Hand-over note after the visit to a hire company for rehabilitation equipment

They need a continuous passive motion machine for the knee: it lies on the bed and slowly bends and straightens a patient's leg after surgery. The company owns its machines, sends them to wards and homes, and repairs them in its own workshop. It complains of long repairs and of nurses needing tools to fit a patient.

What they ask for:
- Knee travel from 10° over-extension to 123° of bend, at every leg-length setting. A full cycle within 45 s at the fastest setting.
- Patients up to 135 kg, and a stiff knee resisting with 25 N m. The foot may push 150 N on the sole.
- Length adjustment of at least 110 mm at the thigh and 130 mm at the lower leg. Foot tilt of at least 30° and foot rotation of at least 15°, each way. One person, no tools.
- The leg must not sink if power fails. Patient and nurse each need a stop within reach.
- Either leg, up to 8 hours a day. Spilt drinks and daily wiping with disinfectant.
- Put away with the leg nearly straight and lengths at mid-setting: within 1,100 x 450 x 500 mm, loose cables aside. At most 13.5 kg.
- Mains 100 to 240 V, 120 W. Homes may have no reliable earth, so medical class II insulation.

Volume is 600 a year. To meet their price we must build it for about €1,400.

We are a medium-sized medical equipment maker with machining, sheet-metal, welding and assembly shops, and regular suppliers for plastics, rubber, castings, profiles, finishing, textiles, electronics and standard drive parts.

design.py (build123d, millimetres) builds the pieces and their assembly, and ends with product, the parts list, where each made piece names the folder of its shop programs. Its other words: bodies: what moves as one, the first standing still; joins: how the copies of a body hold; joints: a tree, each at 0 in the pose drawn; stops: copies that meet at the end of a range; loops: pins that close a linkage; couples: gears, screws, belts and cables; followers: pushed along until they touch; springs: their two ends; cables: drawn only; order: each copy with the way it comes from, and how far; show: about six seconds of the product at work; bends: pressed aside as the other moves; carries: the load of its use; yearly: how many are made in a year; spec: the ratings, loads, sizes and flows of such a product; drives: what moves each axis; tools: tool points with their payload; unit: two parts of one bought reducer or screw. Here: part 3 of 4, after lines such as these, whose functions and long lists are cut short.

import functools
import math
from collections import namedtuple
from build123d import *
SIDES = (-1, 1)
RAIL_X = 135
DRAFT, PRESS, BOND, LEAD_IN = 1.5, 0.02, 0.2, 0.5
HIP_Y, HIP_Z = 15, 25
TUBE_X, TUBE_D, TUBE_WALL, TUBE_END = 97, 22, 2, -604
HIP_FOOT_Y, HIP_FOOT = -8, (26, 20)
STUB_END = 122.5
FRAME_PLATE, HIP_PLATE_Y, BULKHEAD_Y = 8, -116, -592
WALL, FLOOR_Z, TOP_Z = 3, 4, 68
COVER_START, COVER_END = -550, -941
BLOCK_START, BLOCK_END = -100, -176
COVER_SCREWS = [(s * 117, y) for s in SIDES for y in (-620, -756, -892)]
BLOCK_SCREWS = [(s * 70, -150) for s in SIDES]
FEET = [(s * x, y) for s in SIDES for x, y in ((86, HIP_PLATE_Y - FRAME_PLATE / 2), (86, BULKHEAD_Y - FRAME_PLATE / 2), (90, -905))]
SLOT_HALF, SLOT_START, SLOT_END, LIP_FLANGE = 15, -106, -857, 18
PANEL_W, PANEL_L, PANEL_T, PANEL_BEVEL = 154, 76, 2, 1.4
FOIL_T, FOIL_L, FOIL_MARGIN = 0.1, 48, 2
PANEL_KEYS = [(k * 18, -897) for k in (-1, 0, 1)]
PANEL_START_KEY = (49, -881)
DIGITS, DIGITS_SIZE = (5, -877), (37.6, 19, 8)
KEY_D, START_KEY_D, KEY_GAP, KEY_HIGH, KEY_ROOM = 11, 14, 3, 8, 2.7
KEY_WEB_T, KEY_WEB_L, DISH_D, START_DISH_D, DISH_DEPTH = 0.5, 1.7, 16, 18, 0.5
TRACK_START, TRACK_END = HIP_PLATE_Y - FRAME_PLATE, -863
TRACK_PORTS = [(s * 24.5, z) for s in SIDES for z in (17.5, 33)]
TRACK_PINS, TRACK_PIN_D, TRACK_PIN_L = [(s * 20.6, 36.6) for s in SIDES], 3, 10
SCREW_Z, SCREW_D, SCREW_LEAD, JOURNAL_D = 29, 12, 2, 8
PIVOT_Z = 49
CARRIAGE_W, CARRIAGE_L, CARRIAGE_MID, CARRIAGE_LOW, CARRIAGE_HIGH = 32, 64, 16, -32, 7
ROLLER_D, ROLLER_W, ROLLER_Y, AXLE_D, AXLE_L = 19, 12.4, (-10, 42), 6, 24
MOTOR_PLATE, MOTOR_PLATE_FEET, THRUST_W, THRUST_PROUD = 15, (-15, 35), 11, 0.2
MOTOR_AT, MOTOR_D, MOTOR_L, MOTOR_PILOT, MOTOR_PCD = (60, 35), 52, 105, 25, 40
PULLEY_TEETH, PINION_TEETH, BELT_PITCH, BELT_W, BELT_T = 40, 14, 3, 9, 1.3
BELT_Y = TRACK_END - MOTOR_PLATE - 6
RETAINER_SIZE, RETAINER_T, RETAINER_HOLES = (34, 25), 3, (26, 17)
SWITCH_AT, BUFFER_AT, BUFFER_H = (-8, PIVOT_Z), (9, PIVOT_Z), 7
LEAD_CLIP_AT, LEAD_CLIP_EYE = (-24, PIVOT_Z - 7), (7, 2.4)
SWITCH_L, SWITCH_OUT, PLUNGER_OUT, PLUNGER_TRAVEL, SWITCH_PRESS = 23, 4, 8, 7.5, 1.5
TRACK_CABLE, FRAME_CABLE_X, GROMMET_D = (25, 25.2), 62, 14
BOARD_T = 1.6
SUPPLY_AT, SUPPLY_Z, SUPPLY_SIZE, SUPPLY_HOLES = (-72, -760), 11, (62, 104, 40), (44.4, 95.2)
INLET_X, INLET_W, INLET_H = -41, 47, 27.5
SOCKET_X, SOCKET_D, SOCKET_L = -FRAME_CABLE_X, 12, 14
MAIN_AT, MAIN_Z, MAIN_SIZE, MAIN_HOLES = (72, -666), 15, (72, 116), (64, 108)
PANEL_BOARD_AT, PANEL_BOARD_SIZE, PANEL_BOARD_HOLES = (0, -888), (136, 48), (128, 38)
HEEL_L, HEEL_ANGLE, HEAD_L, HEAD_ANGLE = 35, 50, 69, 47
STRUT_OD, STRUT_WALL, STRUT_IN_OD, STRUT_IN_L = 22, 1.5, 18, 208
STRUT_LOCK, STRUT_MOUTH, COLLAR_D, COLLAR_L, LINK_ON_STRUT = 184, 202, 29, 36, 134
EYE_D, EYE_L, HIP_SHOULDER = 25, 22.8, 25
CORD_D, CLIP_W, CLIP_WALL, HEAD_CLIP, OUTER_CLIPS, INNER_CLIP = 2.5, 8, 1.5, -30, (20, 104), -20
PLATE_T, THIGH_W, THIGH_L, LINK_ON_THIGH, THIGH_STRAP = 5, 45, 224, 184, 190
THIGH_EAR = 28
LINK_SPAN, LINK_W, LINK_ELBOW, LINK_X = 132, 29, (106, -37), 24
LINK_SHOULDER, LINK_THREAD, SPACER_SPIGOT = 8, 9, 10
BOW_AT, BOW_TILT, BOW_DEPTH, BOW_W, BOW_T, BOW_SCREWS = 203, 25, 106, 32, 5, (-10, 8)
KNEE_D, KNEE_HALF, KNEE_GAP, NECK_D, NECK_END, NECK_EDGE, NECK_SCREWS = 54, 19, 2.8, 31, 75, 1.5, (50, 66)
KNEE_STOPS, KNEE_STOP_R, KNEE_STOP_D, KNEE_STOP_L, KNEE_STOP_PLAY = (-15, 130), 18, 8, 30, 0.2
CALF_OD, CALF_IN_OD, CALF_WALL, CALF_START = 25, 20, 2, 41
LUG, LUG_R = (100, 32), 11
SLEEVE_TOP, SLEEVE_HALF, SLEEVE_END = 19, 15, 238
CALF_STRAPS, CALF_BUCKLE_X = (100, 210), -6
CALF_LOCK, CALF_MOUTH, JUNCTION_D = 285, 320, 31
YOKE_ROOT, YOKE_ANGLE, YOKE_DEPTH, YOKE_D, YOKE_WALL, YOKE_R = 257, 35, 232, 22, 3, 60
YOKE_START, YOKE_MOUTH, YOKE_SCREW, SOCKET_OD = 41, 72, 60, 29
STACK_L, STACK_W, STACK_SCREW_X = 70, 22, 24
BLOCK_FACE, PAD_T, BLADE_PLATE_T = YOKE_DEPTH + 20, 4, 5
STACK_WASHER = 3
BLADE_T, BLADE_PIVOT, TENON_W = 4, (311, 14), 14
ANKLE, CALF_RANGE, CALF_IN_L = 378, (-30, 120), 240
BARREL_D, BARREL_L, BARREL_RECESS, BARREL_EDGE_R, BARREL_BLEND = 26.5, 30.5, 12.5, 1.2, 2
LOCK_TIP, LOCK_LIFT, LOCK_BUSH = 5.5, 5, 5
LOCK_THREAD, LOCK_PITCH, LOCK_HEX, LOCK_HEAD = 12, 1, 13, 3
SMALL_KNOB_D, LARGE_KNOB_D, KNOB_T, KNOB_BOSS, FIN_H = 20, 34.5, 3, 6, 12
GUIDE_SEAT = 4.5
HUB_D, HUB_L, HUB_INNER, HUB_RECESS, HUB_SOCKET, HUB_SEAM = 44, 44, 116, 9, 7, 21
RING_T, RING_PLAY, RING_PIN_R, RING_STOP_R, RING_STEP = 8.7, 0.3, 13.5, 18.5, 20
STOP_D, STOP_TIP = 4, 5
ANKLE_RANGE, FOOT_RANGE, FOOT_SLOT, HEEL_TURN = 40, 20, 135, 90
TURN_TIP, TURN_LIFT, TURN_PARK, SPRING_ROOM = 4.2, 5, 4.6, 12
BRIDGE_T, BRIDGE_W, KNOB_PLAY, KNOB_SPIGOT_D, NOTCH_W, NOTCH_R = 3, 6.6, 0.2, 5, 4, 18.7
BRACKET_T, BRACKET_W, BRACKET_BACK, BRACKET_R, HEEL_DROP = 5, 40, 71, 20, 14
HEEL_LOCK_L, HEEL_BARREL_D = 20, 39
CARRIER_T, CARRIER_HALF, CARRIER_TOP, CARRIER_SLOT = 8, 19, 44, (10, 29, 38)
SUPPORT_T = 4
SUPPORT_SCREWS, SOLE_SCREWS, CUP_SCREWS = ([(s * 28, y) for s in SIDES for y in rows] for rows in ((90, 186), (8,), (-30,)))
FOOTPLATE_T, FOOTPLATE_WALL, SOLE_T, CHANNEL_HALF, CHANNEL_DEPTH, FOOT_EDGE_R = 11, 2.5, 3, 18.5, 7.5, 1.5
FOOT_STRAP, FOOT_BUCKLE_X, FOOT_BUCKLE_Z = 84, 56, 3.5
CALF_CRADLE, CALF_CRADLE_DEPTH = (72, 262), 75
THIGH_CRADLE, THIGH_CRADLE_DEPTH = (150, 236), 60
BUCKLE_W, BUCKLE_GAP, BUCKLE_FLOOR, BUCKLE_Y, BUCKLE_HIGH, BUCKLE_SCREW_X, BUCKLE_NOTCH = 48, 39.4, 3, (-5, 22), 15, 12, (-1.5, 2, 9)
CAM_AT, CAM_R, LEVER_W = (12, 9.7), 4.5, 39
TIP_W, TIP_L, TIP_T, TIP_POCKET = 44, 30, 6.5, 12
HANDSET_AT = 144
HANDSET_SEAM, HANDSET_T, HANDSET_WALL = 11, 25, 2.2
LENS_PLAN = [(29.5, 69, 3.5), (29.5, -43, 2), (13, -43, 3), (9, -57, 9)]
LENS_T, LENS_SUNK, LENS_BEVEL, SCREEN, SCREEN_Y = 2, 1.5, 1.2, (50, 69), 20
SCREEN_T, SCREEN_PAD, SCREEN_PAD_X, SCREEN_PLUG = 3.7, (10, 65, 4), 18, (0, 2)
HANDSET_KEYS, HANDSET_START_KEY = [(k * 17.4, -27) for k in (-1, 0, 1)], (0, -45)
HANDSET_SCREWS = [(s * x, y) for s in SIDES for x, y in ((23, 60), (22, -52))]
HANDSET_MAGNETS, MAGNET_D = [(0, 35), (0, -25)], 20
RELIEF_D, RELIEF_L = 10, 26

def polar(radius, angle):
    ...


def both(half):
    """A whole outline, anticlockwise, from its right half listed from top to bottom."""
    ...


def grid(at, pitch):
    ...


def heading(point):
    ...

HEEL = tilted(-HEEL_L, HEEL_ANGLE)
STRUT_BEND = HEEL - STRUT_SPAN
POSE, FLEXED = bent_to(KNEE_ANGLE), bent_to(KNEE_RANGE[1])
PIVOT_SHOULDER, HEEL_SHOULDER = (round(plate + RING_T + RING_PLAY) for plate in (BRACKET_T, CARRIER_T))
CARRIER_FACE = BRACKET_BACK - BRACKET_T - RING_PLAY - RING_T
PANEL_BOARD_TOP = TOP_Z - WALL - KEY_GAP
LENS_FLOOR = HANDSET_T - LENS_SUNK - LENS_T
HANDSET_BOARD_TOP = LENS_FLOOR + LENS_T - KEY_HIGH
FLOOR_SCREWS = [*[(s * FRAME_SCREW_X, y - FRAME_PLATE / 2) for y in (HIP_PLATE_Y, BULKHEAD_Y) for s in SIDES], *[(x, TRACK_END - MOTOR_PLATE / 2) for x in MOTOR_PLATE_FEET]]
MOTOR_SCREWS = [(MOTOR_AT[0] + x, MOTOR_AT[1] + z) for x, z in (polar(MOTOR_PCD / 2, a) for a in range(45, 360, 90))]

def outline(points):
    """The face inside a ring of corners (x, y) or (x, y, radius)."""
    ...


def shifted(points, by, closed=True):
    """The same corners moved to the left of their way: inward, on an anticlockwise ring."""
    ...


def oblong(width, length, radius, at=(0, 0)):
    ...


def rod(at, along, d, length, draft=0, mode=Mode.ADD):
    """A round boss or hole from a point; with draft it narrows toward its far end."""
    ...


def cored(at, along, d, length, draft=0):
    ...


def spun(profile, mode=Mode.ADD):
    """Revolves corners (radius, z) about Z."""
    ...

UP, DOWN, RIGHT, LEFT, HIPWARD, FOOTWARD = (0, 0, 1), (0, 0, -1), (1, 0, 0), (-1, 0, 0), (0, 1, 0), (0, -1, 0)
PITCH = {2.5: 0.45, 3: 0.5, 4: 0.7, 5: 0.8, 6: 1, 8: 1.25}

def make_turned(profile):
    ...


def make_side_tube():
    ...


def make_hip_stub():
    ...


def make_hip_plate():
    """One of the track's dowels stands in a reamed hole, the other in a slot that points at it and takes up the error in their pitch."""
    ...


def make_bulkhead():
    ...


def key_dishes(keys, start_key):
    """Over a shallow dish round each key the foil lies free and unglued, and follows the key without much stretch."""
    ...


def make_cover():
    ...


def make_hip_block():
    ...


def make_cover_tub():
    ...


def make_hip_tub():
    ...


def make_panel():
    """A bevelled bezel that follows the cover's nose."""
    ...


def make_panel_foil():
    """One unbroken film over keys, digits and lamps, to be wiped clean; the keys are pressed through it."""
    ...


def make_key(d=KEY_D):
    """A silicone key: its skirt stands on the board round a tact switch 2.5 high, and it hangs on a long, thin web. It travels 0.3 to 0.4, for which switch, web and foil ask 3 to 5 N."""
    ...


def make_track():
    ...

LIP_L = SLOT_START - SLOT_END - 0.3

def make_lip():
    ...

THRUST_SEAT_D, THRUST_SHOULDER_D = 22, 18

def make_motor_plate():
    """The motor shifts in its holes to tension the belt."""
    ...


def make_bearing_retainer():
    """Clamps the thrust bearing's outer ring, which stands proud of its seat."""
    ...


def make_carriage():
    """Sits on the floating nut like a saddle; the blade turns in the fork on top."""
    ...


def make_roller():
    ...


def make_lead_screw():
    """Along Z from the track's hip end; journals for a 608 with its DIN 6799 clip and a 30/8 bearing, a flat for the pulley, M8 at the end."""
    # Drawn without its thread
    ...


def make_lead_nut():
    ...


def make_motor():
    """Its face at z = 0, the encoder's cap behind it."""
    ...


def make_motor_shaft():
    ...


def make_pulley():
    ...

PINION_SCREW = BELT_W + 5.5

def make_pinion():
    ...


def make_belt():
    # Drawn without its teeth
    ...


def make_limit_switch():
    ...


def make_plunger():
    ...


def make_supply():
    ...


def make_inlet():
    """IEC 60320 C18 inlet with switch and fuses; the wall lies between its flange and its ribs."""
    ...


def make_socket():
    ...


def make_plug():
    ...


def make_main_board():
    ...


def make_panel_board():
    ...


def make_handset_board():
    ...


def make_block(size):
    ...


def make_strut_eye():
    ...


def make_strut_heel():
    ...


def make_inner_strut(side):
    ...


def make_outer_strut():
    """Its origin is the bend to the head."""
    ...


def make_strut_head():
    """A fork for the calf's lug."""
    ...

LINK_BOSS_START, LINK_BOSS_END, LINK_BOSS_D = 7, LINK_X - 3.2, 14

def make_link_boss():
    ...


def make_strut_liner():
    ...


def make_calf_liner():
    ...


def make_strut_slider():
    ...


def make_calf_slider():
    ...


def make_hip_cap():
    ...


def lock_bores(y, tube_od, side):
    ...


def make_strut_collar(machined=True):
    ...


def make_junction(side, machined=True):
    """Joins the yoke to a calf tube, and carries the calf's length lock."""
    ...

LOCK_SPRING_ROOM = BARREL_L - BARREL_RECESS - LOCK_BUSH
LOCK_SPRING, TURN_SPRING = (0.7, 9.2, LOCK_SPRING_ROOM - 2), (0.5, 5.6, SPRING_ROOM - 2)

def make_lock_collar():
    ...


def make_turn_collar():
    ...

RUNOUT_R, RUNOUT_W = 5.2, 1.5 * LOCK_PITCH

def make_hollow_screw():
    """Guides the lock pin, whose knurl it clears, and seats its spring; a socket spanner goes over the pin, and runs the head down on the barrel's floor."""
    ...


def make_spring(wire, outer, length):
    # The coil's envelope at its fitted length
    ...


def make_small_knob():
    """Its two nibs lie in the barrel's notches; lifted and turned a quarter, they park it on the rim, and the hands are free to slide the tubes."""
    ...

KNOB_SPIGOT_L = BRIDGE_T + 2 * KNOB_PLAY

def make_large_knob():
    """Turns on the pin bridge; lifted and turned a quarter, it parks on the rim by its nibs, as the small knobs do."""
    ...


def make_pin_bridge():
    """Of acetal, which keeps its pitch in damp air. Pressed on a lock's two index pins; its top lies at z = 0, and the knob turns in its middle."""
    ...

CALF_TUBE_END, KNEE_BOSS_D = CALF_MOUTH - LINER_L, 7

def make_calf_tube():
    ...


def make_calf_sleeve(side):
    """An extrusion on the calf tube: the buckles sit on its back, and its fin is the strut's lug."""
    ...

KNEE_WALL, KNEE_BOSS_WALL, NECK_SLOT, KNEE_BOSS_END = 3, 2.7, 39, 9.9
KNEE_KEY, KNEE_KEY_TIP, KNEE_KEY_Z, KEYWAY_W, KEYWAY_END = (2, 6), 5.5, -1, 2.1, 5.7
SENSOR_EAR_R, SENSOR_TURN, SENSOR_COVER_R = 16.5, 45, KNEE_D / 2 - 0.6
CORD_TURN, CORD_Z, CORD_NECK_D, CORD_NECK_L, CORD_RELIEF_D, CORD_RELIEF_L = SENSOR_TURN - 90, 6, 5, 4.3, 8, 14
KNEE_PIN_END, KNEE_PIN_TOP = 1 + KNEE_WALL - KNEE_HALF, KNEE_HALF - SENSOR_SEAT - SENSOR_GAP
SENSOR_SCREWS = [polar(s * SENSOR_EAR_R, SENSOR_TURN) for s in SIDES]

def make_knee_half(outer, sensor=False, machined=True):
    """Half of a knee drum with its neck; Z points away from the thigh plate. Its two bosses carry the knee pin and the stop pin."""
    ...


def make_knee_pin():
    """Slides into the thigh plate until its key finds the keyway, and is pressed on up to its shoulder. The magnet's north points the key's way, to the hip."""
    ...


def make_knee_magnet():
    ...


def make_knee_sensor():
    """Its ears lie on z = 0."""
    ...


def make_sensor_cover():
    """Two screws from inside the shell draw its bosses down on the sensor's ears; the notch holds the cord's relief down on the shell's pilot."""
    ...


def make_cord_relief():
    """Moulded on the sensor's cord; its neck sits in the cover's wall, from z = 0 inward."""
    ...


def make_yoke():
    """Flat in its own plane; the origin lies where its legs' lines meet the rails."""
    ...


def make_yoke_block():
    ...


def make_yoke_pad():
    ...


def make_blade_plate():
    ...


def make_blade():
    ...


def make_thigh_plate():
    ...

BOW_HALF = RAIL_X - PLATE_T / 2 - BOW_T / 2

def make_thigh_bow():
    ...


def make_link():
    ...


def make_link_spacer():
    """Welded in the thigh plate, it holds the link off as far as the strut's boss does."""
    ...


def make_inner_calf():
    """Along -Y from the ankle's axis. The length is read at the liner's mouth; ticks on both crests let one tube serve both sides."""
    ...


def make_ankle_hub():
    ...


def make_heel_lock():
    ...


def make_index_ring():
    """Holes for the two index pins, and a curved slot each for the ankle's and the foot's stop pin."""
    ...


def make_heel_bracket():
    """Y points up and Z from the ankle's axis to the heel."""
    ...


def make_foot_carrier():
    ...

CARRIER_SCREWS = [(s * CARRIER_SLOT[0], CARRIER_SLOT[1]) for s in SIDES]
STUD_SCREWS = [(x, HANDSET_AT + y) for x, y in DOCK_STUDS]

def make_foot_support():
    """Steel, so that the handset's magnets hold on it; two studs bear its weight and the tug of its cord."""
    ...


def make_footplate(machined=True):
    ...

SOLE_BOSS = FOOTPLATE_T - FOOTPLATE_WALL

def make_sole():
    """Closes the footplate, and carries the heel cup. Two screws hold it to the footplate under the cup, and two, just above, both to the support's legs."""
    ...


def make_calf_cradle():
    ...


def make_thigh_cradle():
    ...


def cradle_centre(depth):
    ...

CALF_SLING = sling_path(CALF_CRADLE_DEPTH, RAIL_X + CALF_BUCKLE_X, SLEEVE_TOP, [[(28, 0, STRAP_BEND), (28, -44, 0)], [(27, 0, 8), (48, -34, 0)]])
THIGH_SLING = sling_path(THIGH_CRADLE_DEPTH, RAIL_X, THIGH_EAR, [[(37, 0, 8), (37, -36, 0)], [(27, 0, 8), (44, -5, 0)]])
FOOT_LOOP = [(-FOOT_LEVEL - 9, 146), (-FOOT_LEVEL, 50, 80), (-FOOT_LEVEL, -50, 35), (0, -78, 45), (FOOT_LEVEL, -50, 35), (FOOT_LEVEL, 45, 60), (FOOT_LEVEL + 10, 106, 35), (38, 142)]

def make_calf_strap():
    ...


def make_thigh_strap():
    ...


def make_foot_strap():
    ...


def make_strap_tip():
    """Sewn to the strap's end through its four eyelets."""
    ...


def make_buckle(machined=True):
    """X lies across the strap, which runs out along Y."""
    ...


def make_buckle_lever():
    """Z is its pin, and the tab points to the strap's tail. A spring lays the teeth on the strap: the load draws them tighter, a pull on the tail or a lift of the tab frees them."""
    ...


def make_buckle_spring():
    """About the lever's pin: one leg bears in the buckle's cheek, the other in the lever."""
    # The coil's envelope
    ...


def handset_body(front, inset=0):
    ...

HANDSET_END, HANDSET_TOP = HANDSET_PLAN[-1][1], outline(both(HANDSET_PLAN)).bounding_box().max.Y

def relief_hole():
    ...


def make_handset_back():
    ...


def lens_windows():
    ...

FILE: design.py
def make_handset_front():
    under = HANDSET_BOARD_TOP + KEY_GAP
    with BuildPart() as part:
        add(handset_body(True))
        add(handset_body(True, HANDSET_WALL), mode=Mode.SUBTRACT)
        extrude(Plane.XY.offset(under) * outline(shifted(both(LENS_PLAN), -1.8)), HANDSET_T - 1 - under, taper=-DRAFT)
        for spot in HANDSET_SCREWS:
            rod((*spot, HANDSET_BOARD_TOP), UP, 5, HANDSET_T - 1.5 - HANDSET_BOARD_TOP, -DRAFT)
            cored((*spot, HANDSET_BOARD_TOP), UP, 1.7, LENS_FLOOR - HANDSET_BOARD_TOP)
        extrude(Plane.XY.offset(LENS_FLOOR) * outline(shifted(both(LENS_PLAN), -0.2)), HANDSET_T - LENS_FLOOR, mode=Mode.SUBTRACT)
        extrude(-(Plane.XY.offset(HANDSET_T) * outline(shifted(both(LENS_PLAN), -0.2 - LENS_BEVEL))), LENS_BEVEL, taper=45, mode=Mode.SUBTRACT)
        extrude(Plane.XY.offset(under) * lens_windows(), LENS_FLOOR - under, mode=Mode.SUBTRACT)
        add(relief_hole(), mode=Mode.SUBTRACT)
    return part.part


def lens_face():
    with BuildSketch() as sketch:
        add(outline(both(LENS_PLAN)))
        add(lens_windows(), mode=Mode.SUBTRACT)
    return sketch.sketch


def make_lens():
    with BuildPart() as part:
        extrude(lens_face(), LENS_T)
        for at, d in key_dishes(HANDSET_KEYS, HANDSET_START_KEY):
            cored((*at, LENS_T), DOWN, d, DISH_DEPTH)
    return part.part


def make_lens_foil():
    """One unbroken film over screen and keys."""
    with BuildPart() as part:
        extrude(outline(both(LENS_PLAN)), FOIL_T)
    return part.part


def make_cable_relief():
    """Moulded on the cable; its groove sits in the handset's wall, from z = 0 inward."""
    r = RELIEF_D / 2
    ribs = [point for k in range(6) for point in ((r - 0.2 * k, 3 + 3.5 * k), (r - 1.3 - 0.1 * k, 3.4 + 3.5 * k), (r - 1.3 - 0.1 * k, 4.2 + 3.5 * k), (r - 0.2 * k - 0.1, 4.6 + 3.5 * k))]
    return make_turned([(2.3, -5), (r, -5), (r, -2.7), (r - 1.3, -2.7), (r - 1.3, 0), (r, 0), *ribs, (r - 1.3, RELIEF_L), (2.3, RELIEF_L)])


# ---------------------------------------------------------------- Standard parts
def hex_socket(top, across, depth):
    with BuildSketch(Plane.XY.offset(top)) as socket:
        RegularPolygon(across / 2, 6, major_radius=False)
    extrude(socket.sketch, -depth, mode=Mode.SUBTRACT)


def make_screw(d, length, head, key):
    """head: its corners (radius, z) from the shank to the top."""
    tip = d / 9
    with BuildPart() as part:
        spun([(0, -length), (d / 2 - tip, -length), (d / 2, tip - length), *head, (0, head[-1][1])])
        hex_socket(head[-1][1], key, key * 0.55)
    return part.part


def make_cap_screw(d, length):
    r = 0.75 * d + 0.5
    return make_screw(d, length, [(d / 2, 0), (r, 0), (r, 0.9 * d), (r - 0.35, d)], d - 1)


def make_button_screw(d, length):
    r, high, key = {3: (2.85, 1.65, 2), 4: (3.8, 2.2, 2.5), 6: (5.25, 3.3, 4)}[d]
    return make_screw(d, length, [(d / 2, 0), (r, 0), (r, 0.15 * high), (0.9 * r, 0.4 * high), (0.42 * r, high)], key)


def make_sunk_screw(d, length):
    return make_screw(d, length, [(d / 2, -0.62 * d), (1.12 * d, 0)], {3: 2, 4: 2.5, 5: 3}[d])


def make_tapping_screw(d, length):
    r = 0.95 * d
    with BuildPart() as part:
        spun([(0, -length), (0.1 * d, -length), (d / 2, 0.8 * d - length), (d / 2, 0), (r, 0), (r, 0.48 * d), (0.62 * d, 0.83 * d), (0, 0.83 * d)])
        with Locations((0, 0, 0.83 * d)):
            for turn in (0, 90):
                Box(0.9 * d, 0.2 * d, 0.9 * d, (0, 0, turn), mode=Mode.SUBTRACT)
    return part.part


def make_shoulder_screw(d, shoulder, thread_l, head_h=3):
    r, thread = d / 2 + 3, d / 2 - 1
    return make_screw(d - 2, shoulder + thread_l, [(thread, -shoulder), (d / 2, -shoulder), (d / 2, 0), (r, 0), (r, head_h - 0.6), (r - 0.6, head_h)], d / 2)


def make_set_screw(d, length):
    return make_screw(d, length, [(d / 2, 0)], d / 2)


def make_nut(d, across, high, collar=0):
    with BuildPart() as part:
        with BuildSketch():
            RegularPolygon(across / 2, 6, major_radius=False)
        extrude(amount=high)
        if collar:
            rod((0, 0, high), UP, across - 0.8, collar, 20)
        cored((0, 0, 0), UP, d, high + collar)
    return part.part


def make_dowel(d, length):
    return make_turned([(0, 0), (d / 2 - 0.3, 0), (d / 2, 0.3), (d / 2, length - 0.3), (d / 2 - 0.3, length), (0, length)])


def make_knurled_pin(d, length, knurl):
    # The straight knurl at its upper end swells it by 0.1; drawn at the pin's size
    with BuildPart() as part:
        add(make_dowel(d, length))
        with BuildSketch(Plane.XY.offset(length)):
            with PolarLocations(d / 2, 10):
                Rectangle(0.25, 0.25, 45)
        extrude(amount=-knurl, mode=Mode.SUBTRACT)
    return part.part


def make_buckle_pin():
    with BuildPart() as part:
        add(make_knurled_pin(3, BUCKLE_W, 4))
        spun([(0, BUCKLE_W), (3, BUCKLE_W), (3, BUCKLE_W + 1.2, 1), (0, BUCKLE_W + 1.2)])
    return part.part


def make_ring(bore, outside, length):
    return make_turned([(bore / 2, 0), (outside / 2, 0), (outside / 2, length), (bore / 2, length)])


def make_flanged_bush():
    return make_turned([(5.03, -9), (6.03, -9), (6.03, 0), (9, 0), (9, 1), (5.03, 1)])


def make_grommet():
    r = GROMMET_D / 2 + 0.1
    return make_turned([(5.5, 0), (r, 0), (r, FRAME_PLATE), (r + 1.5, FRAME_PLATE), (r + 1.5, FRAME_PLATE + 1.2), (5.5, FRAME_PLATE + 1.2, 1)])


def make_insert():
    return make_turned([(1.5, 0), (2, 0), (2, -4), (1.5, -4)])


def make_clevis_pin():
    """ISO 2341 pin 8 x 26, grooved for a DIN 6799 clip; its head bears at z = 0."""
    groove = -STRUT_OD - 0.2
    return make_turned([(0, -26), (3.5, -26), (4, -25.5), (4, groove - 0.75), (3, groove - 0.75), (3, groove), (4, groove), (4, 0), (6, 0), (6, 1.5), (5.5, 2), (0, 2)])


def make_e_clip():
    with BuildPart() as part:
        add(make_ring(6, 12, 0.7))
        with Locations((6, 0, 0)):
            Box(12, 5, 3, mode=Mode.SUBTRACT)
    return part.part


def make_rubber_foot(d, high):
    return make_turned([(0, 0), (d / 2, 0), (0.42 * d, -high), (0, -high)])


def make_hip_foot():
    """A saddle under the side tube's hip end: in deep flexion the leg stands over it."""
    with BuildPart() as part:
        extrude(-(Plane.XY.offset(HIP_Z - 2) * outline(oblong(*HIP_FOOT, 3))), HIP_Z - 2, taper=4)
        cored((0, HIP_FOOT[1], HIP_Z), FOOTWARD, TUBE_D + 0.1, 2 * HIP_FOOT[1])
    return part.part


def clip_eye(tube_od):
    return -tube_od / 2 - CLIP_WALL - CORD_D / 2


def make_tube_clip(tube_od):
    """Snaps on a tube, and grips the knee sensor's cord."""
    with BuildPart() as part:
        with BuildSketch():
            Circle(tube_od / 2 + CLIP_WALL)
            with Locations((0, clip_eye(tube_od))):
                Circle(CORD_D / 2 + 1.2)
                Circle(CORD_D / 2, mode=Mode.SUBTRACT)
                Rectangle(0.7 * CORD_D, CORD_D + 1, align=(Align.CENTER, Align.MAX), mode=Mode.SUBTRACT)
            Circle(tube_od / 2, mode=Mode.SUBTRACT)
            Rectangle(0.9 * tube_od, tube_od, align=(Align.CENTER, Align.MIN), mode=Mode.SUBTRACT)
        extrude(amount=CLIP_W / 2, both=True)
    return part.part


def make_lead_clip():
    """A P-clip; its screw stands on Z, and its eye runs along Y."""
    x, z = LEAD_CLIP_EYE
    with BuildPart() as part:
        extrude(outline([(-3.5, -CLIP_W / 2, 2), (x, -CLIP_W / 2), (x, CLIP_W / 2), (-3.5, CLIP_W / 2, 2)]), 1)
        rod((x, CLIP_W / 2, z + 0.1), FOOTWARD, 2 * z, CLIP_W)
        cored((x, CLIP_W / 2, z + 0.1), FOOTWARD, 2.8, CLIP_W)
        cored((0, 0, 0), UP, 3.2, 1)
    return part.part


# ---------------------------------------------------------------- Where the links stand
def hinged(point, tilt):
    return Pos(0, point.real, point.imag) * Rot(-tilt, 0, 0)


def across(y, at=(0, 0)):
    """For what is drawn as seen from the foot end: Y up, Z footward."""
    return Pos(at[0], y, at[1]) * Rot(90, 0, 0)


def rail(side, y=0, z=0):
    return Pos(side * RAIL_X, y, z)


def out(side, by=0):
    """Turns Z outward on that side."""
    return Rot(0, 90 * side, 0) * Pos(0, 0, by)


def lift(by):
    return Pos(0, 0, by)


def spot(place, x=0, y=0, z=0):
    return [round(v, 4) for v in (place * Pos(x, y, z)).position]


def way(place, x=0, y=0, z=1):
    return [round(v, 6) for v in (place * Pos(x, y, z)).position - place.position]


FLAT, FLIP = Location(Plane.YZ), Rot(180, 0, 0)
CARRIAGE = Pos(0, POSE.carriage, PIVOT_Z)
CALF, THIGH, STRUT = hinged(POSE.knee, POSE.calf), hinged(POSE.knee, POSE.thigh), hinged(complex(HIP_Y, HIP_Z), POSE.strut)
INNER, OUTER = STRUT * hinged(HEEL, 0), STRUT * hinged(STRUT_BEND, 0)
LINK = hinged(POSE.link_top, -heading(POSE.link_foot - POSE.link_top))
LINK_HEADS = [LINK * rail(s, y) * out(s, LINK_BOSS_END + LINK_SHOULDER) for y in (0, LINK_SPAN) for s in SIDES]
YOKE = CALF * hinged(complex(-YOKE_ROOT), -YOKE_ANGLE)
STACK = YOKE * across(-BLOCK_FACE)
BOW = THIGH * hinged(complex(BOW_AT), -BOW_TILT)
ANKLE_AXIS = CALF * Pos(0, -ANKLE, 0)
BRACKET = ANKLE_AXIS * across(0)
FOOT = BRACKET * Pos(0, -HEEL_DROP, 0)
SUPPORT = FOOT * lift(CARRIER_FACE - CARRIER_T - SUPPORT_T)
FOOTPLATE = SUPPORT * lift(-FOOTPLATE_T)

HANDSET = SUPPORT * Pos(0, HANDSET_AT, SUPPORT_T)
MOTOR, PINION, PULLEY = across(TRACK_END, MOTOR_AT), across(BELT_Y + 1, MOTOR_AT), across(BELT_Y + 1, (0, SCREW_Z))
IDLE_BEARING, THRUST_BEARING = across(HIP_PLATE_Y - 0.5, (0, SCREW_Z)), across(TRACK_END + THRUST_PROUD, (0, SCREW_Z))
RETAINER, LEAD_CLIP = THRUST_BEARING * lift(-RETAINER_T), across(TRACK_END - MOTOR_PLATE, LEAD_CLIP_AT) * Rot(0, 0, 90)
SWITCHES = [across(TRACK_START - SWITCH_OUT + SWITCH_L, SWITCH_AT), across(TRACK_END + SWITCH_OUT - SWITCH_L, SWITCH_AT) * FLIP]
SOCKET, KNEE_SOCKET = across(COVER_START, (SOCKET_X, HIP_Z)) * FLIP, across(BLOCK_START, (FRAME_CABLE_X, HIP_Z)) * FLIP
ROLLERS = [CARRIAGE * Pos(0, y, 0) * out(s, CARRIAGE_W / 2 + 0.3) for s in SIDES for y in ROLLER_Y]
KNEE_SENSOR, RELIEF = CALF * rail(1) * out(1, KNEE_HALF), HANDSET * across(HANDSET_END, (0, HANDSET_SEAM))
HEAD, RIGHT_OUTER, RIGHT_INNER = OUTER * rail(1) * Rot(-HEAD_ANGLE, 0, 0), OUTER * rail(1), INNER * rail(1)
CORD_RELIEF = KNEE_SENSOR * Rot(0, 0, CORD_TURN) * lift(CORD_Z) * out(1, SENSOR_COVER_R)
CORD_CLIPS = [HEAD * across(HEAD_CLIP) * Rot(0, 0, 90), *[RIGHT_OUTER * across(y) for y in OUTER_CLIPS]]
KNEE_STOP_PINS = [CALF * rail(s, -KNEE_STOP_R) * out(s, -KNEE_STOP_L / 2) for s in SIDES]

# Left before right; the struts' locks before the calf's, the ankle's before the heel's
LENGTH_LOCKS = [*[OUTER * rail(s, STRUT_LOCK) * out(s, STRUT_OD / 2) for s in SIDES], *[CALF * rail(s, -CALF_LOCK) * out(s, CALF_OD / 2) for s in SIDES]]
LENGTH_TUBES = [STRUT_OD, STRUT_OD, CALF_OD, CALF_OD]
TURN_LOCKS = [*[ANKLE_AXIS * out(s, HUB_INNER) for s in SIDES], FOOT * Rot(0, 0, HEEL_TURN) * lift(BRACKET_BACK - BRACKET_T)]
TURN_KNOBS = [HUB_L - KNOB_T, HUB_L - KNOB_T, BRACKET_T + HEEL_LOCK_L - KNOB_T]
TURN_PINS = [lock * Pos(s * RING_PIN_R, 0, 0) for lock in TURN_LOCKS for s in SIDES]
SPIGOT_ENDS = [lock * lift(z - KNOB_SPIGOT_L) * FLIP for lock, z in zip(TURN_LOCKS, TURN_KNOBS)]
RING_BACKS = [lock * lift(-shoulder) * FLIP for lock, shoulder in zip(TURN_LOCKS, (PIVOT_SHOULDER, PIVOT_SHOULDER, HEEL_SHOULDER))]
BUCKLES = [
    *[CALF * Pos(s * (RAIL_X + CALF_BUCKLE_X), -y, SLEEVE_TOP) * Rot(0, 0, -90 * s) for y in CALF_STRAPS for s in SIDES],
    *[THIGH * rail(s, THIGH_STRAP, THIGH_EAR) * Rot(0, 0, -90 * s) for s in SIDES],
    *[FOOTPLATE * Location(Plane((s * FOOT_BUCKLE_X, FOOT_STRAP, FOOT_BUCKLE_Z), (0, s, 0), (s, 0, 0))) for s in SIDES]]
CAMS = [place * Pos(0, *CAM_AT) * FLAT for place in BUCKLES]
BUCKLE_PINS = [place * Pos(0, *CAM_AT) * out(head, -BUCKLE_W / 2) for place, head in zip(BUCKLES, [1] * 6 + list(SIDES))]
STRAPS = [*[(CALF * Pos(0, -y, 0), CALF_SLING) for y in CALF_STRAPS], (THIGH * Pos(0, THIGH_STRAP, 0), THIGH_SLING), (FOOTPLATE * Pos(0, FOOT_STRAP, 0), FOOT_LOOP)]


def strap_end(path):
    end, before = Vector(path[0][0], 0, path[0][1]), Vector(path[1][0], 0, path[1][1])
    run = (end - before).normalized()
    return Location(Plane(end - run * TIP_POCKET, HIPWARD, Vector(HIPWARD).cross(run)))


TIPS = [place * strap_end(path[::-s]) for place, path in STRAPS for s in SIDES]

if __name__ == "__main__":
    side_tube, hip_stub, lip, roller, limit_switch = make_side_tube(), make_hip_stub(), make_lip(), make_roller(), make_limit_switch()
    key, start_key, bush, flanged_bush = make_key(), make_key(START_KEY_D), make_ring(8.05, 10.06, 6), make_flanged_bush()
    eye, heel, outer_strut, head, link_boss, collar = make_strut_eye(), make_strut_heel(), make_outer_strut(), make_strut_head(), make_link_boss(), make_strut_collar()
    calf_tube, inner_calf, inner_knee, knee_pin = make_calf_tube(), make_inner_calf(), make_knee_half(False), make_knee_pin()
    thigh_plate, link, hub, index_ring, calf_strap = make_thigh_plate(), make_link(), make_ankle_hub(), make_index_ring(), make_calf_strap()
    buckle, lever, tip, small_knob, large_knob = make_buckle(), make_buckle_lever(), make_strap_tip(), make_small_knob(), make_large_knob()
    hollow_screw, pin_bridge, buckle_spring, buckle_pin = make_hollow_screw(), make_pin_bridge(), make_buckle_spring(), make_buckle_pin()
    assembly = Compound(children=[
        make_cover_tub(),  # Cover tub-1
        make_cover(),  # Cover-1
        make_hip_tub(),  # Hip tub-1
        make_hip_block(),  # Hip block-1
        *[Pos(s * TUBE_X, HIP_Y, HIP_Z) * Rot(0, 90 - 90 * s, 0) * side_tube for s in SIDES],  # Side tube
        *[Pos(s * TUBE_X, HIP_Y, HIP_Z) * Rot(0, 90 - 90 * s, 0) * hip_stub for s in SIDES],  # Hip stub
        across(HIP_PLATE_Y) * make_hip_plate(),  # Hip plate-1
        across(BULKHEAD_Y) * make_bulkhead(),  # Bulkhead-1
        *[across(y, (s * FRAME_CABLE_X, HIP_Z)) * make_grommet() for s, y in ((-1, BULKHEAD_Y), (-1, HIP_PLATE_Y), (1, HIP_PLATE_Y))],  # Grommet
        *[Pos(s * TUBE_X, HIP_FOOT_Y, 0) * make_hip_foot() for s in SIDES],  # Hip foot
        across(TRACK_START) * make_track(),  # Track-1
        *[across(y + TRACK_PIN_L / 2, at) * make_dowel(TRACK_PIN_D, TRACK_PIN_L) for y in (TRACK_START, TRACK_END) for at in TRACK_PINS],  # Track pin
        *[place * lip for place in (across(SLOT_START - LIP_L) * Rot(0, 180, 0), across(SLOT_START))],  # Lip
        across(TRACK_END) * make_motor_plate(),  # Motor plate-1
        *[across(HIP_PLATE_Y, port) * FLIP * make_cap_screw(4, 16) for port in TRACK_PORTS],  # Hip track screw
        *[across(TRACK_END - MOTOR_PLATE, port) * make_cap_screw(4, 25) for port in TRACK_PORTS],  # Foot track screw
        *[Pos(x, y, FLOOR_Z) * FLIP * make_button_screw(4, 10) for x, y in FLOOR_SCREWS],  # Floor screw
        *[Pos(x, y, HIP_Z - WALL) * FLIP * make_tapping_screw(3.5, 16) for x, y in COVER_SCREWS + BLOCK_SCREWS],  # Shell screw
        *[Pos(x, y, FLOOR_Z) * make_rubber_foot(20, FLOOR_Z) for x, y in FEET],  # Rubber foot
        across(TRACK_START, (0, SCREW_Z)) * make_lead_screw(),  # Lead screw-1
        CARRIAGE * Pos(0, CARRIAGE_MID, 0) * make_lead_nut(),  # Lead nut-1
        IDLE_BEARING * make_ring(JOURNAL_D, 12.5, 7),  # Idle inner ring-1
        IDLE_BEARING * make_ring(12.6, 22, 7),  # Idle outer ring-1
        IDLE_BEARING * lift(-0.72) * make_e_clip(),  # Journal clip-1
        THRUST_BEARING * make_ring(JOURNAL_D, 12.5, THRUST_W),  # Thrust inner ring-1
        THRUST_BEARING * make_ring(12.6, THRUST_SEAT_D, THRUST_W),  # Thrust outer ring-1
        RETAINER * make_bearing_retainer(),  # Bearing retainer-1
        *[RETAINER * Pos(*at, 0) * FLIP * make_button_screw(3, 8) for at in grid((0, 0), RETAINER_HOLES)],  # Retainer screw
        PULLEY * make_pulley(),  # Pulley-1
        PULLEY * lift(BELT_W + 2) * make_nut(8, 13, 6.8, 2.4),  # Lock nut-1
        MOTOR * make_motor(),  # Motor-1
        MOTOR * make_motor_shaft(),  # Motor shaft-1
        *[across(TRACK_END - MOTOR_PLATE, at) * make_cap_screw(4, 20) for at in MOTOR_SCREWS],  # Motor screw
        PINION * make_pinion(),  # Pinion-1
        PINION * Pos(0, 7.5, PINION_SCREW) * Rot(-90, 0, 0) * make_set_screw(3, 5),  # Set screw-1
        across(BELT_Y) * make_belt(),  # Belt-1
        *[place * limit_switch for place in SWITCHES],  # Limit switch
        *[place * make_plunger() for place in SWITCHES],  # Switch plunger
        *[across(y, SWITCH_AT) * FLIP * make_nut(8, 13, 4) for y in (HIP_PLATE_Y, TRACK_END)],  # Switch nut
        *[place * make_rubber_foot(10, BUFFER_H) for place in (across(TRACK_START, BUFFER_AT) * FLIP, across(TRACK_END, BUFFER_AT))],  # Buffer
        LEAD_CLIP * make_lead_clip(),  # Lead clip-1
        LEAD_CLIP * lift(1) * make_button_screw(3, 6),  # Lead clip screw-1
        CARRIAGE * make_carriage(),  # Carriage-1
        *[place * roller for place in ROLLERS],  # Roller
        *[place * lift(ROLLER_W - AXLE_L - 0.7) * make_dowel(AXLE_D, AXLE_L) for place in ROLLERS],  # Roller axle
        CARRIAGE * out(1, -CARRIAGE_W / 2) * make_dowel(8, CARRIAGE_W),  # Blade pin-1
        Pos(*SUPPLY_AT, SUPPLY_Z) * make_supply(),  # Power supply-1
        *[Pos(x, y, SUPPLY_Z - WALL) * FLIP * make_button_screw(3, 8) for x, y in grid(SUPPLY_AT, SUPPLY_HOLES)],  # Supply screw
        across(COVER_END, (INLET_X, HIP_Z)) * make_inlet(),  # Mains inlet-1
        SOCKET * make_socket(),  # Handset socket-1
        SOCKET * make_plug(),  # Handset plug-1
        KNEE_SOCKET * make_socket(),  # Sensor socket-1
        KNEE_SOCKET * make_plug(),  # Sensor plug-1
        Pos(*MAIN_AT, MAIN_Z) * make_main_board(),  # Main board-1
        *[Pos(x, y, MAIN_Z + BOARD_T) * make_tapping_screw(2.9, 9.5) for x, y in grid(MAIN_AT, MAIN_HOLES)],  # Main board screw
        Pos(*PANEL_BOARD_AT, PANEL_BOARD_TOP - BOARD_T) * make_panel_board(),  # Panel board-1
        *[Pos(x, y, PANEL_BOARD_TOP - BOARD_T) * FLIP * make_tapping_screw(2.2, 6.5) for x, y in grid(PANEL_BOARD_AT, PANEL_BOARD_HOLES)],  # Panel board screw
        Pos(*DIGITS, PANEL_BOARD_TOP) * make_block(DIGITS_SIZE),  # Digit display-1
        make_panel(),  # Panel-1
        lift(TOP_Z + PANEL_T) * make_panel_foil(),  # Panel foil-1
        *[place * key for place in (*[Pos(*at, PANEL_BOARD_TOP) for at in PANEL_KEYS], *[HANDSET * Pos(*at, HANDSET_BOARD_TOP) for at in HANDSET_KEYS])],  # Key
        *[place * start_key for place in (Pos(*PANEL_START_KEY, PANEL_BOARD_TOP), HANDSET * Pos(*HANDSET_START_KEY, HANDSET_BOARD_TOP))],  # Start key

        *[STRUT * rail(s) * out(s) * eye for s in SIDES],  # Strut eye
        *[STRUT * rail(s) * out(t, EYE_L / 2) * flanged_bush for s in SIDES for t in SIDES],  # Hip bush
        *[STRUT * out(s, STUB_END + HIP_SHOULDER) * make_shoulder_screw(10, HIP_SHOULDER, 13, 7) for s in SIDES],  # Hip screw
        *[STRUT * out(s, STUB_END + HIP_SHOULDER) * make_hip_cap() for s in SIDES],  # Hip cap
        *[STRUT * rail(s) * Rot(-HEEL_ANGLE, 0, 0) * heel for s in SIDES],  # Strut heel
        INNER * rail(-1) * make_inner_strut(-1),  # Left inner strut-1
        INNER * rail(1) * make_inner_strut(1),  # Right inner strut-1
        *[INNER * rail(s) * across(-STRUT_IN_L) * make_strut_slider() for s in SIDES],  # Strut slider
        *[OUTER * rail(s) * outer_strut for s in SIDES],  # Outer strut
        *[OUTER * rail(s) * Rot(-HEAD_ANGLE, 0, 0) * head for s in SIDES],  # Strut head
        *[OUTER * rail(s, LINK_ON_STRUT) * out(s) * link_boss for s in SIDES],  # Link boss
        *[OUTER * rail(s, STRUT_LOCK) * out(s) * collar for s in SIDES],  # Strut collar
        *[OUTER * rail(s) * across(STRUT_MOUTH) * make_strut_liner() for s in SIDES],  # Strut liner
        *[place * make_tube_clip(STRUT_OD) for place in CORD_CLIPS],  # Outer cord clip
        RIGHT_INNER * across(INNER_CLIP) * make_tube_clip(STRUT_IN_OD),  # Inner cord clip-1
        *[CALF * rail(s, -LUG[0], -LUG[1]) * out(s, STRUT_OD / 2) * make_clevis_pin() for s in SIDES],  # Lug pin
        *[CALF * rail(s, -LUG[0], -LUG[1]) * out(-s, STRUT_OD / 2 + 0.22) * make_e_clip() for s in SIDES],  # Lug clip
        *[place * out(1, -3) * bush for place in (CARRIAGE, *[CALF * rail(s, -LUG[0], -LUG[1]) for s in SIDES], *[LINK * Pos(s * (RAIL_X + LINK_X), y, 0) for s in SIDES for y in (0, LINK_SPAN)])],  # Bush
        *[LINK * Pos(s * (RAIL_X + LINK_X), 0, 0) * FLAT * lift(-PLATE_T / 2) * link for s in SIDES],  # Link
        *[LINK * rail(s) * out(s) * make_link_spacer() for s in SIDES],  # Link spacer
        *[place * lift(-1.6) * make_ring(8.4, 16, 1.6) for place in LINK_HEADS],  # Link washer
        *[place * make_shoulder_screw(8, LINK_SHOULDER, LINK_THREAD) for place in LINK_HEADS],  # Link screw

        *[THIGH * rail(s) * FLAT * lift(-PLATE_T / 2) * thigh_plate for s in SIDES],  # Thigh plate
        *[THIGH * rail(s) * out(s) * knee_pin for s in SIDES],  # Knee pin
        *[THIGH * rail(s) * out(s, KNEE_KEY_Z) * across(KNEE_KEY_TIP) * make_dowel(*KNEE_KEY) for s in SIDES],  # Knee key
        THIGH * rail(1) * out(1, KNEE_PIN_TOP) * make_knee_magnet(),  # Knee magnet-1
        BOW * make_thigh_bow(),  # Thigh bow-1
        *[BOW * Pos(0, 0, -depth) * out(s, BOW_HALF - BOW_T / 2) * FLIP * make_sunk_screw(4, 10) for s in SIDES for depth in BOW_SCREWS],  # Bow screw
        THIGH * Pos(0, sum(THIGH_CRADLE) / 2, cradle_centre(THIGH_CRADLE_DEPTH)) * make_thigh_cradle(),  # Thigh cradle-1
        STRAPS[2][0] * make_thigh_strap(),  # Thigh strap-1

        *[CALF * rail(s) * out(s) * calf_tube for s in SIDES],  # Calf tube
        *[CALF * rail(s) * out(-s) * inner_knee for s in SIDES],  # Inner knee shell
        CALF * rail(-1) * out(-1) * make_knee_half(True),  # Outer knee shell-1
        CALF * rail(1) * out(1) * make_knee_half(True, True),  # Sensor shell-1
        *[place * make_dowel(KNEE_STOP_D, KNEE_STOP_L) for place in KNEE_STOP_PINS],  # Knee stop
        *[CALF * rail(s, -y) * out(-s, NECK_D / 2) * make_tapping_screw(3.5, 25) for s in SIDES for y in NECK_SCREWS],  # Knee screw
        KNEE_SENSOR * make_sensor_cover(),  # Sensor cover-1
        KNEE_SENSOR * make_knee_sensor(),  # Knee sensor-1
        CORD_RELIEF * make_cord_relief(),  # Cord relief-1
        *[KNEE_SENSOR * Pos(*at, -KNEE_WALL) * FLIP * make_tapping_screw(2.9, 13) for at in SENSOR_SCREWS],  # Sensor screw
        CALF * rail(-1) * make_calf_sleeve(-1),  # Left calf sleeve-1
        CALF * rail(1) * make_calf_sleeve(1),  # Right calf sleeve-1
        CALF * rail(-1) * out(1) * make_junction(-1),  # Left junction-1
        CALF * rail(1) * out(1) * make_junction(1),  # Right junction-1
        *[CALF * rail(s) * across(-CALF_TUBE_END) * make_calf_liner() for s in SIDES],  # Calf liner
        YOKE * make_yoke(),  # Yoke-1
        *[YOKE * rail(s, -YOKE_SCREW) * out(-s, YOKE_D / 2 + GUIDE_SEAT) * make_button_screw(4, 10) for s in SIDES],  # Yoke screw
        STACK * make_yoke_block(),  # Yoke block-1
        STACK * make_yoke_pad(),  # Yoke pad-1
        STACK * lift(PAD_T) * make_blade_plate(),  # Blade plate-1
        YOKE * FLAT * lift(-BLADE_T / 2) * make_blade(),  # Blade-1
        *[STACK * Pos(s * STACK_SCREW_X, 0, PAD_T + BLADE_PLATE_T) * make_ring(6.4, 17, STACK_WASHER) for s in SIDES],  # Stack washer
        *[STACK * Pos(s * STACK_SCREW_X, 0, PAD_T + BLADE_PLATE_T + STACK_WASHER) * make_button_screw(6, 20) for s in SIDES],  # Stack screw
        CALF * Pos(0, -sum(CALF_CRADLE) / 2, cradle_centre(CALF_CRADLE_DEPTH)) * make_calf_cradle(),  # Calf cradle-1
        *[place * calf_strap for place, _ in STRAPS[:2]],  # Calf strap

        *[lock * lift(-LOCK_TIP) * make_knurled_pin(5, 32, KNOB_BOSS) for lock in LENGTH_LOCKS],  # Lock pin
        *[lock * make_lock_collar() for lock in LENGTH_LOCKS],  # Lock collar
        *[lock * lift(LOCK_SPRING_ROOM - LOCK_SPRING[2]) * make_spring(*LOCK_SPRING) for lock in LENGTH_LOCKS],  # Lock spring
        *[lock * lift(LOCK_SPRING_ROOM) * hollow_screw for lock in LENGTH_LOCKS],  # Hollow screw
        *[lock * lift(BARREL_L - KNOB_T) * small_knob for lock in LENGTH_LOCKS],  # Small knob
        *[lock * lift(-d - GUIDE_SEAT) * FLIP * make_button_screw(4, 10) for lock, d in zip(LENGTH_LOCKS, LENGTH_TUBES)],  # Guide screw

        *[ANKLE_AXIS * rail(s) * (Rot(0, 0, 180) if s < 0 else FLIP) * inner_calf for s in SIDES],  # Inner calf tube
        *[ANKLE_AXIS * rail(s) * across(CALF_IN_L) * FLIP * make_calf_slider() for s in SIDES],  # Calf slider
        *[lock * hub for lock in TURN_LOCKS[:2]],  # Ankle hub
        TURN_LOCKS[2] * lift(BRACKET_T) * make_heel_lock(),  # Heel lock-1
        *[TURN_LOCKS[2] * Pos(0, s * RING_PIN_R, 0) * FLIP * make_sunk_screw(4, 12) for s in SIDES],  # Heel lock screw
        *[lock * lift(-RING_PLAY - RING_T) * index_ring for lock in TURN_LOCKS],  # Index ring
        *[back * Pos(0, s * RING_PIN_R, 0) * make_button_screw(4, 12) for back in RING_BACKS[:2] for s in SIDES],  # Ring screw
        *[RING_BACKS[2] * Pos(0, s * RING_PIN_R, 0) * make_button_screw(4, 16) for s in SIDES],  # Heel ring screw
        *[back * make_shoulder_screw(8, PIVOT_SHOULDER, 11) for back in RING_BACKS[:2]],  # Pivot screw
        RING_BACKS[2] * make_shoulder_screw(8, HEEL_SHOULDER, 11),  # Heel pivot screw-1
        *[lock * Pos(0, -RING_STOP_R, -STOP_TIP) * make_dowel(STOP_D, 12) for lock in TURN_LOCKS[:2]],  # Ankle stop
        TURN_LOCKS[2] * Pos(*polar(RING_STOP_R, FOOT_SLOT), -STOP_TIP) * make_dowel(STOP_D, 10),  # Heel stop-1
        *[pin * lift(-TURN_TIP) * make_knurled_pin(3, TURN_KNOBS[0] - KNOB_PLAY + TURN_TIP, KNOB_BOSS) for pin in TURN_PINS[:4]],  # Ankle pin
        *[pin * lift(-TURN_TIP) * make_knurled_pin(3, TURN_KNOBS[2] - KNOB_PLAY + TURN_TIP, KNOB_BOSS) for pin in TURN_PINS[4:]],  # Heel pin
        *[pin * make_turn_collar() for pin in TURN_PINS],  # Turn collar
        *[pin * lift(SPRING_ROOM - TURN_SPRING[2]) * make_spring(*TURN_SPRING) for pin in TURN_PINS],  # Turn spring
        *[lock * lift(z) * large_knob for lock, z in zip(TURN_LOCKS, TURN_KNOBS)],  # Large knob
        *[lock * lift(z - KNOB_PLAY) * pin_bridge for lock, z in zip(TURN_LOCKS, TURN_KNOBS)],  # Pin bridge
        *[end * make_ring(3.2, 7, 0.5) for end in SPIGOT_ENDS],  # Knob washer
        *[end * lift(0.5) * make_tapping_screw(2.2, 4.5) for end in SPIGOT_ENDS],  # Knob screw
        BRACKET * make_heel_bracket(),  # Heel bracket-1

        FOOT * lift(CARRIER_FACE - CARRIER_T) * make_foot_carrier(),  # Foot carrier-1
        *[FOOT * Pos(*at, CARRIER_FACE) * make_ring(4.3, 9, 0.8) for at in CARRIER_SCREWS],  # Carrier washer
        *[FOOT * Pos(*at, CARRIER_FACE + 0.8) * make_button_screw(4, 16) for at in CARRIER_SCREWS],  # Carrier screw
        SUPPORT * make_foot_support(),  # Foot support-1
        *[SUPPORT * Pos(*at, SUPPORT_T) * make_sunk_screw(3, 10) for at in SUPPORT_SCREWS],  # Support screw
        *[SUPPORT * Pos(*at, SUPPORT_T) * make_cap_screw(4, 6) for at in STUD_SCREWS],  # Dock stud
        FOOTPLATE * make_footplate(),  # Footplate-1
        FOOTPLATE * make_sole(),  # Sole-1
        *[FOOTPLATE * Pos(*at, SOLE_BOSS) * make_insert() for at in SUPPORT_SCREWS + CUP_SCREWS],  # Sole insert
        *[FOOTPLATE * Pos(*at, FOOTPLATE_T) * make_button_screw(3, 6) for at in CUP_SCREWS],  # Cup screw
        *[FOOTPLATE * Pos(*at, -SOLE_T) * FLIP * make_sunk_screw(4, 18) for at in SOLE_SCREWS],  # Sole screw
        STRAPS[3][0] * make_foot_strap(),  # Foot strap-1
        *[place * buckle for place in BUCKLES],  # Buckle
        *[place * lever for place in CAMS],  # Buckle lever
        *[place * buckle_spring for place in CAMS],  # Buckle spring
        *[place * buckle_pin for place in BUCKLE_PINS],  # Buckle pin
        *[place * Pos(s * BUCKLE_SCREW_X, 0, BUCKLE_FLOOR) * make_sunk_screw(3, 8) for place in BUCKLES for s in SIDES],  # Buckle screw
        *[place * Pos(s * BUCKLE_SCREW_X, 0, -FOOTPLATE_WALL - 2.5) * make_nut(3, 5.5, 2.4) for place in BUCKLES[6:] for s in SIDES],  # Buckle nut
        *[place * tip for place in TIPS],  # Strap tip

        HANDSET * make_handset_back(),  # Handset back-1
        HANDSET * make_handset_front(),  # Handset front-1
        HANDSET * lift(LENS_FLOOR) * make_lens(),  # Lens-1
        HANDSET * lift(LENS_FLOOR + LENS_T) * make_lens_foil(),  # Lens foil-1
        HANDSET * lift(HANDSET_BOARD_TOP - BOARD_T) * make_handset_board(),  # Handset board-1
        *[HANDSET * Pos(s * SCREEN_PAD_X, SCREEN_Y, HANDSET_BOARD_TOP) * make_block(SCREEN_PAD) for s in SIDES],  # Screen pad

        HANDSET * Pos(0, SCREEN_Y, HANDSET_BOARD_TOP + SCREEN_PAD[2]) * make_block((*SCREEN, SCREEN_T)),  # Touchscreen-1
        *[HANDSET * Pos(*at, HANDSET_BOARD_TOP - BOARD_T - 3) * FLIP * make_tapping_screw(2.2, 9.5) for at in HANDSET_SCREWS],  # Handset screw
        *[HANDSET * Pos(*at, 0) * make_dowel(MAGNET_D, 3) for at in HANDSET_MAGNETS],  # Handset magnet
        RELIEF * make_cable_relief(),  # Cable relief-1
    ])


# ---------------------------------------------------------------- The product
def made(name, material, finish, **more):
    return name, {"folder": name.lower().replace(" ", "_"), "material": material, "finish": finish, **more}


def bought(name, what, finish=None, grams=None, **more):
    return name, {"bought": what, **({"finish": finish} if finish else {}), **({"grams": grams} if grams else {}), **more}


def thread(male, d, start, end, pitch=None):
    return {"male": male, "d": d, "pitch": pitch or PITCH[d], "from": list(start), "to": list(end)}


def shoulder_screw(name, d, shoulder, thread_l, grams):
    threads = [thread(True, d - 2, (0, 0, -shoulder), (0, 0, -shoulder - thread_l))]
    return bought(name, f"shoulder screw {d} x {shoulder:g}, M{d - 2} x {thread_l}, with locking patch", "stainless steel", grams, material="stainless steel 304", threads=threads)


def knurled_pin(name, d, length, grams):
    return bought(name, f"dowel pin {d} m6 x {length}, hardened, knurled at one end", "stainless steel", grams, material="stainless steel 420")


ALU, SOFT_ALU, PROFILE, CAST = "aluminium 6061-T6", "aluminium 5052-H32", "aluminium 6063-T6", "aluminium A356"
SILVER, WHITE, FRAME_WHITE, BLUE, GREY, GREY_PAINT, BLACK = "anodised aluminium", "#e6e6e4 plastic", "#e2e2e2 paint", "#86abd6 plastic", "#5d6066 plastic", "#64676c paint", "#17171a plastic"
LEAD_SCREW = "rolled lead screw Tr12x2, ends machined, with bronze block nut, greased"
DC_MOTOR = "brushed DC motor 24 V 60 W, 3000 rpm, 0.19 N m, 3.3 A, with Hall encoder"
LOCK_THREADS = {name: [thread(False, LOCK_THREAD, bore.at, Vector(bore.at) + Vector(bore.along) * bore.tap_depth, LOCK_PITCH)] for name, (bore, _) in (
    ("collar", lock_bores(0, STRUT_OD, 1)), *[(s, lock_bores(-CALF_LOCK, CALF_OD, s)) for s in SIDES])}
LIMIT_SWITCH = "plunger limit switch M8x1, normally closed, 24 V 1 A, 6 overtravel, lead at the side"
THRUST = "double-row angular contact ball bearing 30/8-2RS, 8 x 22 x 11"
PIECES = dict([
    made("Cover tub", "PC-ABS V0", WHITE), made("Cover", "PC-ABS V0", WHITE), made("Hip tub", "PC-ABS V0", WHITE), made("Hip block", "PC-ABS V0", WHITE),
    made("Side tube", ALU, FRAME_WHITE), made("Hip stub", ALU, FRAME_WHITE), made("Hip plate", ALU, FRAME_WHITE), made("Bulkhead", ALU, FRAME_WHITE),
    made("Track", PROFILE, SILVER), made("Lip", "rubber EPDM", "#8b8c90 rubber"), made("Motor plate", ALU, "aluminium"), made("Carriage", ALU, "aluminium"),
    made("Roller", "acetal (POM)", "white plastic"), made("Panel", "PC", BLACK), made("Key", "silicone", "#26282e rubber"), made("Start key", "silicone", "#e8551e rubber"),
    made("Bearing retainer", "stainless steel 304", "stainless steel"), made("Panel foil", "PET", "clear"), made("Lens foil", "PET", "clear"),
    made("Main board", "FR4", "green plastic"), made("Panel board", "FR4", "green plastic"), made("Handset board", "FR4", "green plastic"),
    made("Strut eye", ALU, SILVER), made("Strut heel", ALU, SILVER), made("Left inner strut", ALU, SILVER), made("Right inner strut", ALU, SILVER),
    made("Outer strut", ALU, SILVER), made("Strut head", ALU, SILVER), made("Link boss", ALU, SILVER), made("Strut collar", CAST, GREY_PAINT, threads=LOCK_THREADS["collar"]),
    made("Strut slider", "acetal (POM)", BLACK), made("Strut liner", "acetal (POM)", GREY), made("Hip cap", "PP", BLUE),
    made("Link", ALU, SILVER), made("Link spacer", ALU, SILVER), made("Thigh plate", ALU, SILVER), made("Thigh bow", SOFT_ALU, SILVER),
    made("Thigh cradle", "TPU", BLUE), made("Calf cradle", "TPU", BLUE), made("Strap tip", "TPU", BLUE),
    *[made(name, "fabric", "#9a9c9e fabric", flexible=True) for name in ("Thigh strap", "Calf strap", "Foot strap")],
    made("Calf tube", ALU, SILVER), made("Inner knee shell", "PA6-GF30", GREY), made("Outer knee shell", "PA6-GF30", GREY), made("Sensor cover", "PA6-GF30", GREY),
    made("Sensor shell", "PA6-GF30", GREY), made("Knee pin", "stainless steel 303", "stainless steel"),
    made("Left calf sleeve", PROFILE, GREY_PAINT), made("Right calf sleeve", PROFILE, GREY_PAINT),
    made("Left junction", CAST, GREY_PAINT, threads=LOCK_THREADS[-1]), made("Right junction", CAST, GREY_PAINT, threads=LOCK_THREADS[1]),
    made("Calf liner", "acetal (POM)", GREY), made("Calf slider", "acetal (POM)", BLACK), made("Inner calf tube", ALU, SILVER),
    made("Yoke", ALU, SILVER), made("Yoke block", ALU, SILVER), made("Yoke pad", "acetal (POM)", BLACK),
    made("Blade plate", "stainless steel 304", "stainless steel"), made("Blade", "stainless steel 304", "stainless steel"),
    made("Lock collar", "brass C360", "brass"), made("Turn collar", "brass C360", "brass"), made("Pin bridge", "acetal (POM)", BLUE),
    made("Hollow screw", "brass C360", "brass", threads=[thread(True, LOCK_THREAD, (0, 0, LOCK_BUSH - RUNOUT_W), (0, 0, 0), LOCK_PITCH)]),
    made("Lock spring", "stainless steel 304", "stainless steel"), made("Turn spring", "stainless steel 304", "stainless steel"),
    made("Buckle spring", "stainless spring steel 301", "stainless steel", flexible=True),
    made("Small knob", "PA6", BLUE), made("Large knob", "PA6", BLUE), made("Ankle hub", ALU, GREY_PAINT), made("Heel lock", ALU, GREY_PAINT), made("Index ring", ALU, "dark grey anodised aluminium"),
    made("Heel bracket", SOFT_ALU, SILVER), made("Foot carrier", ALU, SILVER), made("Foot support", "mild steel S235", "#b4b4b2 paint"),
    made("Footplate", "PC-ABS", BLUE), made("Sole", "PC-ABS", BLUE), made("Buckle", "PA6-GF30", "#46484d plastic"), made("Buckle lever", "PA6-GF30", BLUE),
    made("Handset back", "PC-ABS", "#e4e0d8 plastic"), made("Handset front", "PC-ABS", "#e4e0d8 plastic"), made("Lens", "acrylic", BLACK),

    # Machine screws go in with medium thread locker
    bought("Hip track screw", "ISO4762 M4x16"), bought("Foot track screw", "ISO4762 M4x25"), bought("Motor screw", "ISO4762 M4x20"),
    bought("Floor screw", "ISO7380 M4x10"), bought("Retainer screw", "ISO7380 M3x8"), bought("Supply screw", "ISO7380 M3x8"), bought("Yoke screw", "ISO7380 M4x10"),
    bought("Guide screw", "ISO7380 M4x10"), bought("Ring screw", "ISO7380 M4x12"), bought("Carrier screw", "ISO7380 M4x16"), bought("Stack screw", "ISO7380 M6x20"),
    bought("Heel ring screw", "ISO7380 M4x16"), bought("Lead clip screw", "ISO7380 M3x6"), bought("Dock stud", "ISO4762 M4x6"), bought("Cup screw", "ISO7380 M3x6"), bought("Sole screw", "ISO10642 M4x18"),
    bought("Sensor screw", "TAPPING 2.9x13"), bought("Knob screw", "TAPPING 2.2x4.5"), bought("Knob washer", "ISO7089 M3"),
    bought("Bow screw", "ISO10642 M4x10"), bought("Heel lock screw", "ISO10642 M4x12"), bought("Support screw", "ISO10642 M3x10"), bought("Buckle screw", "ISO10642 M3x8"),
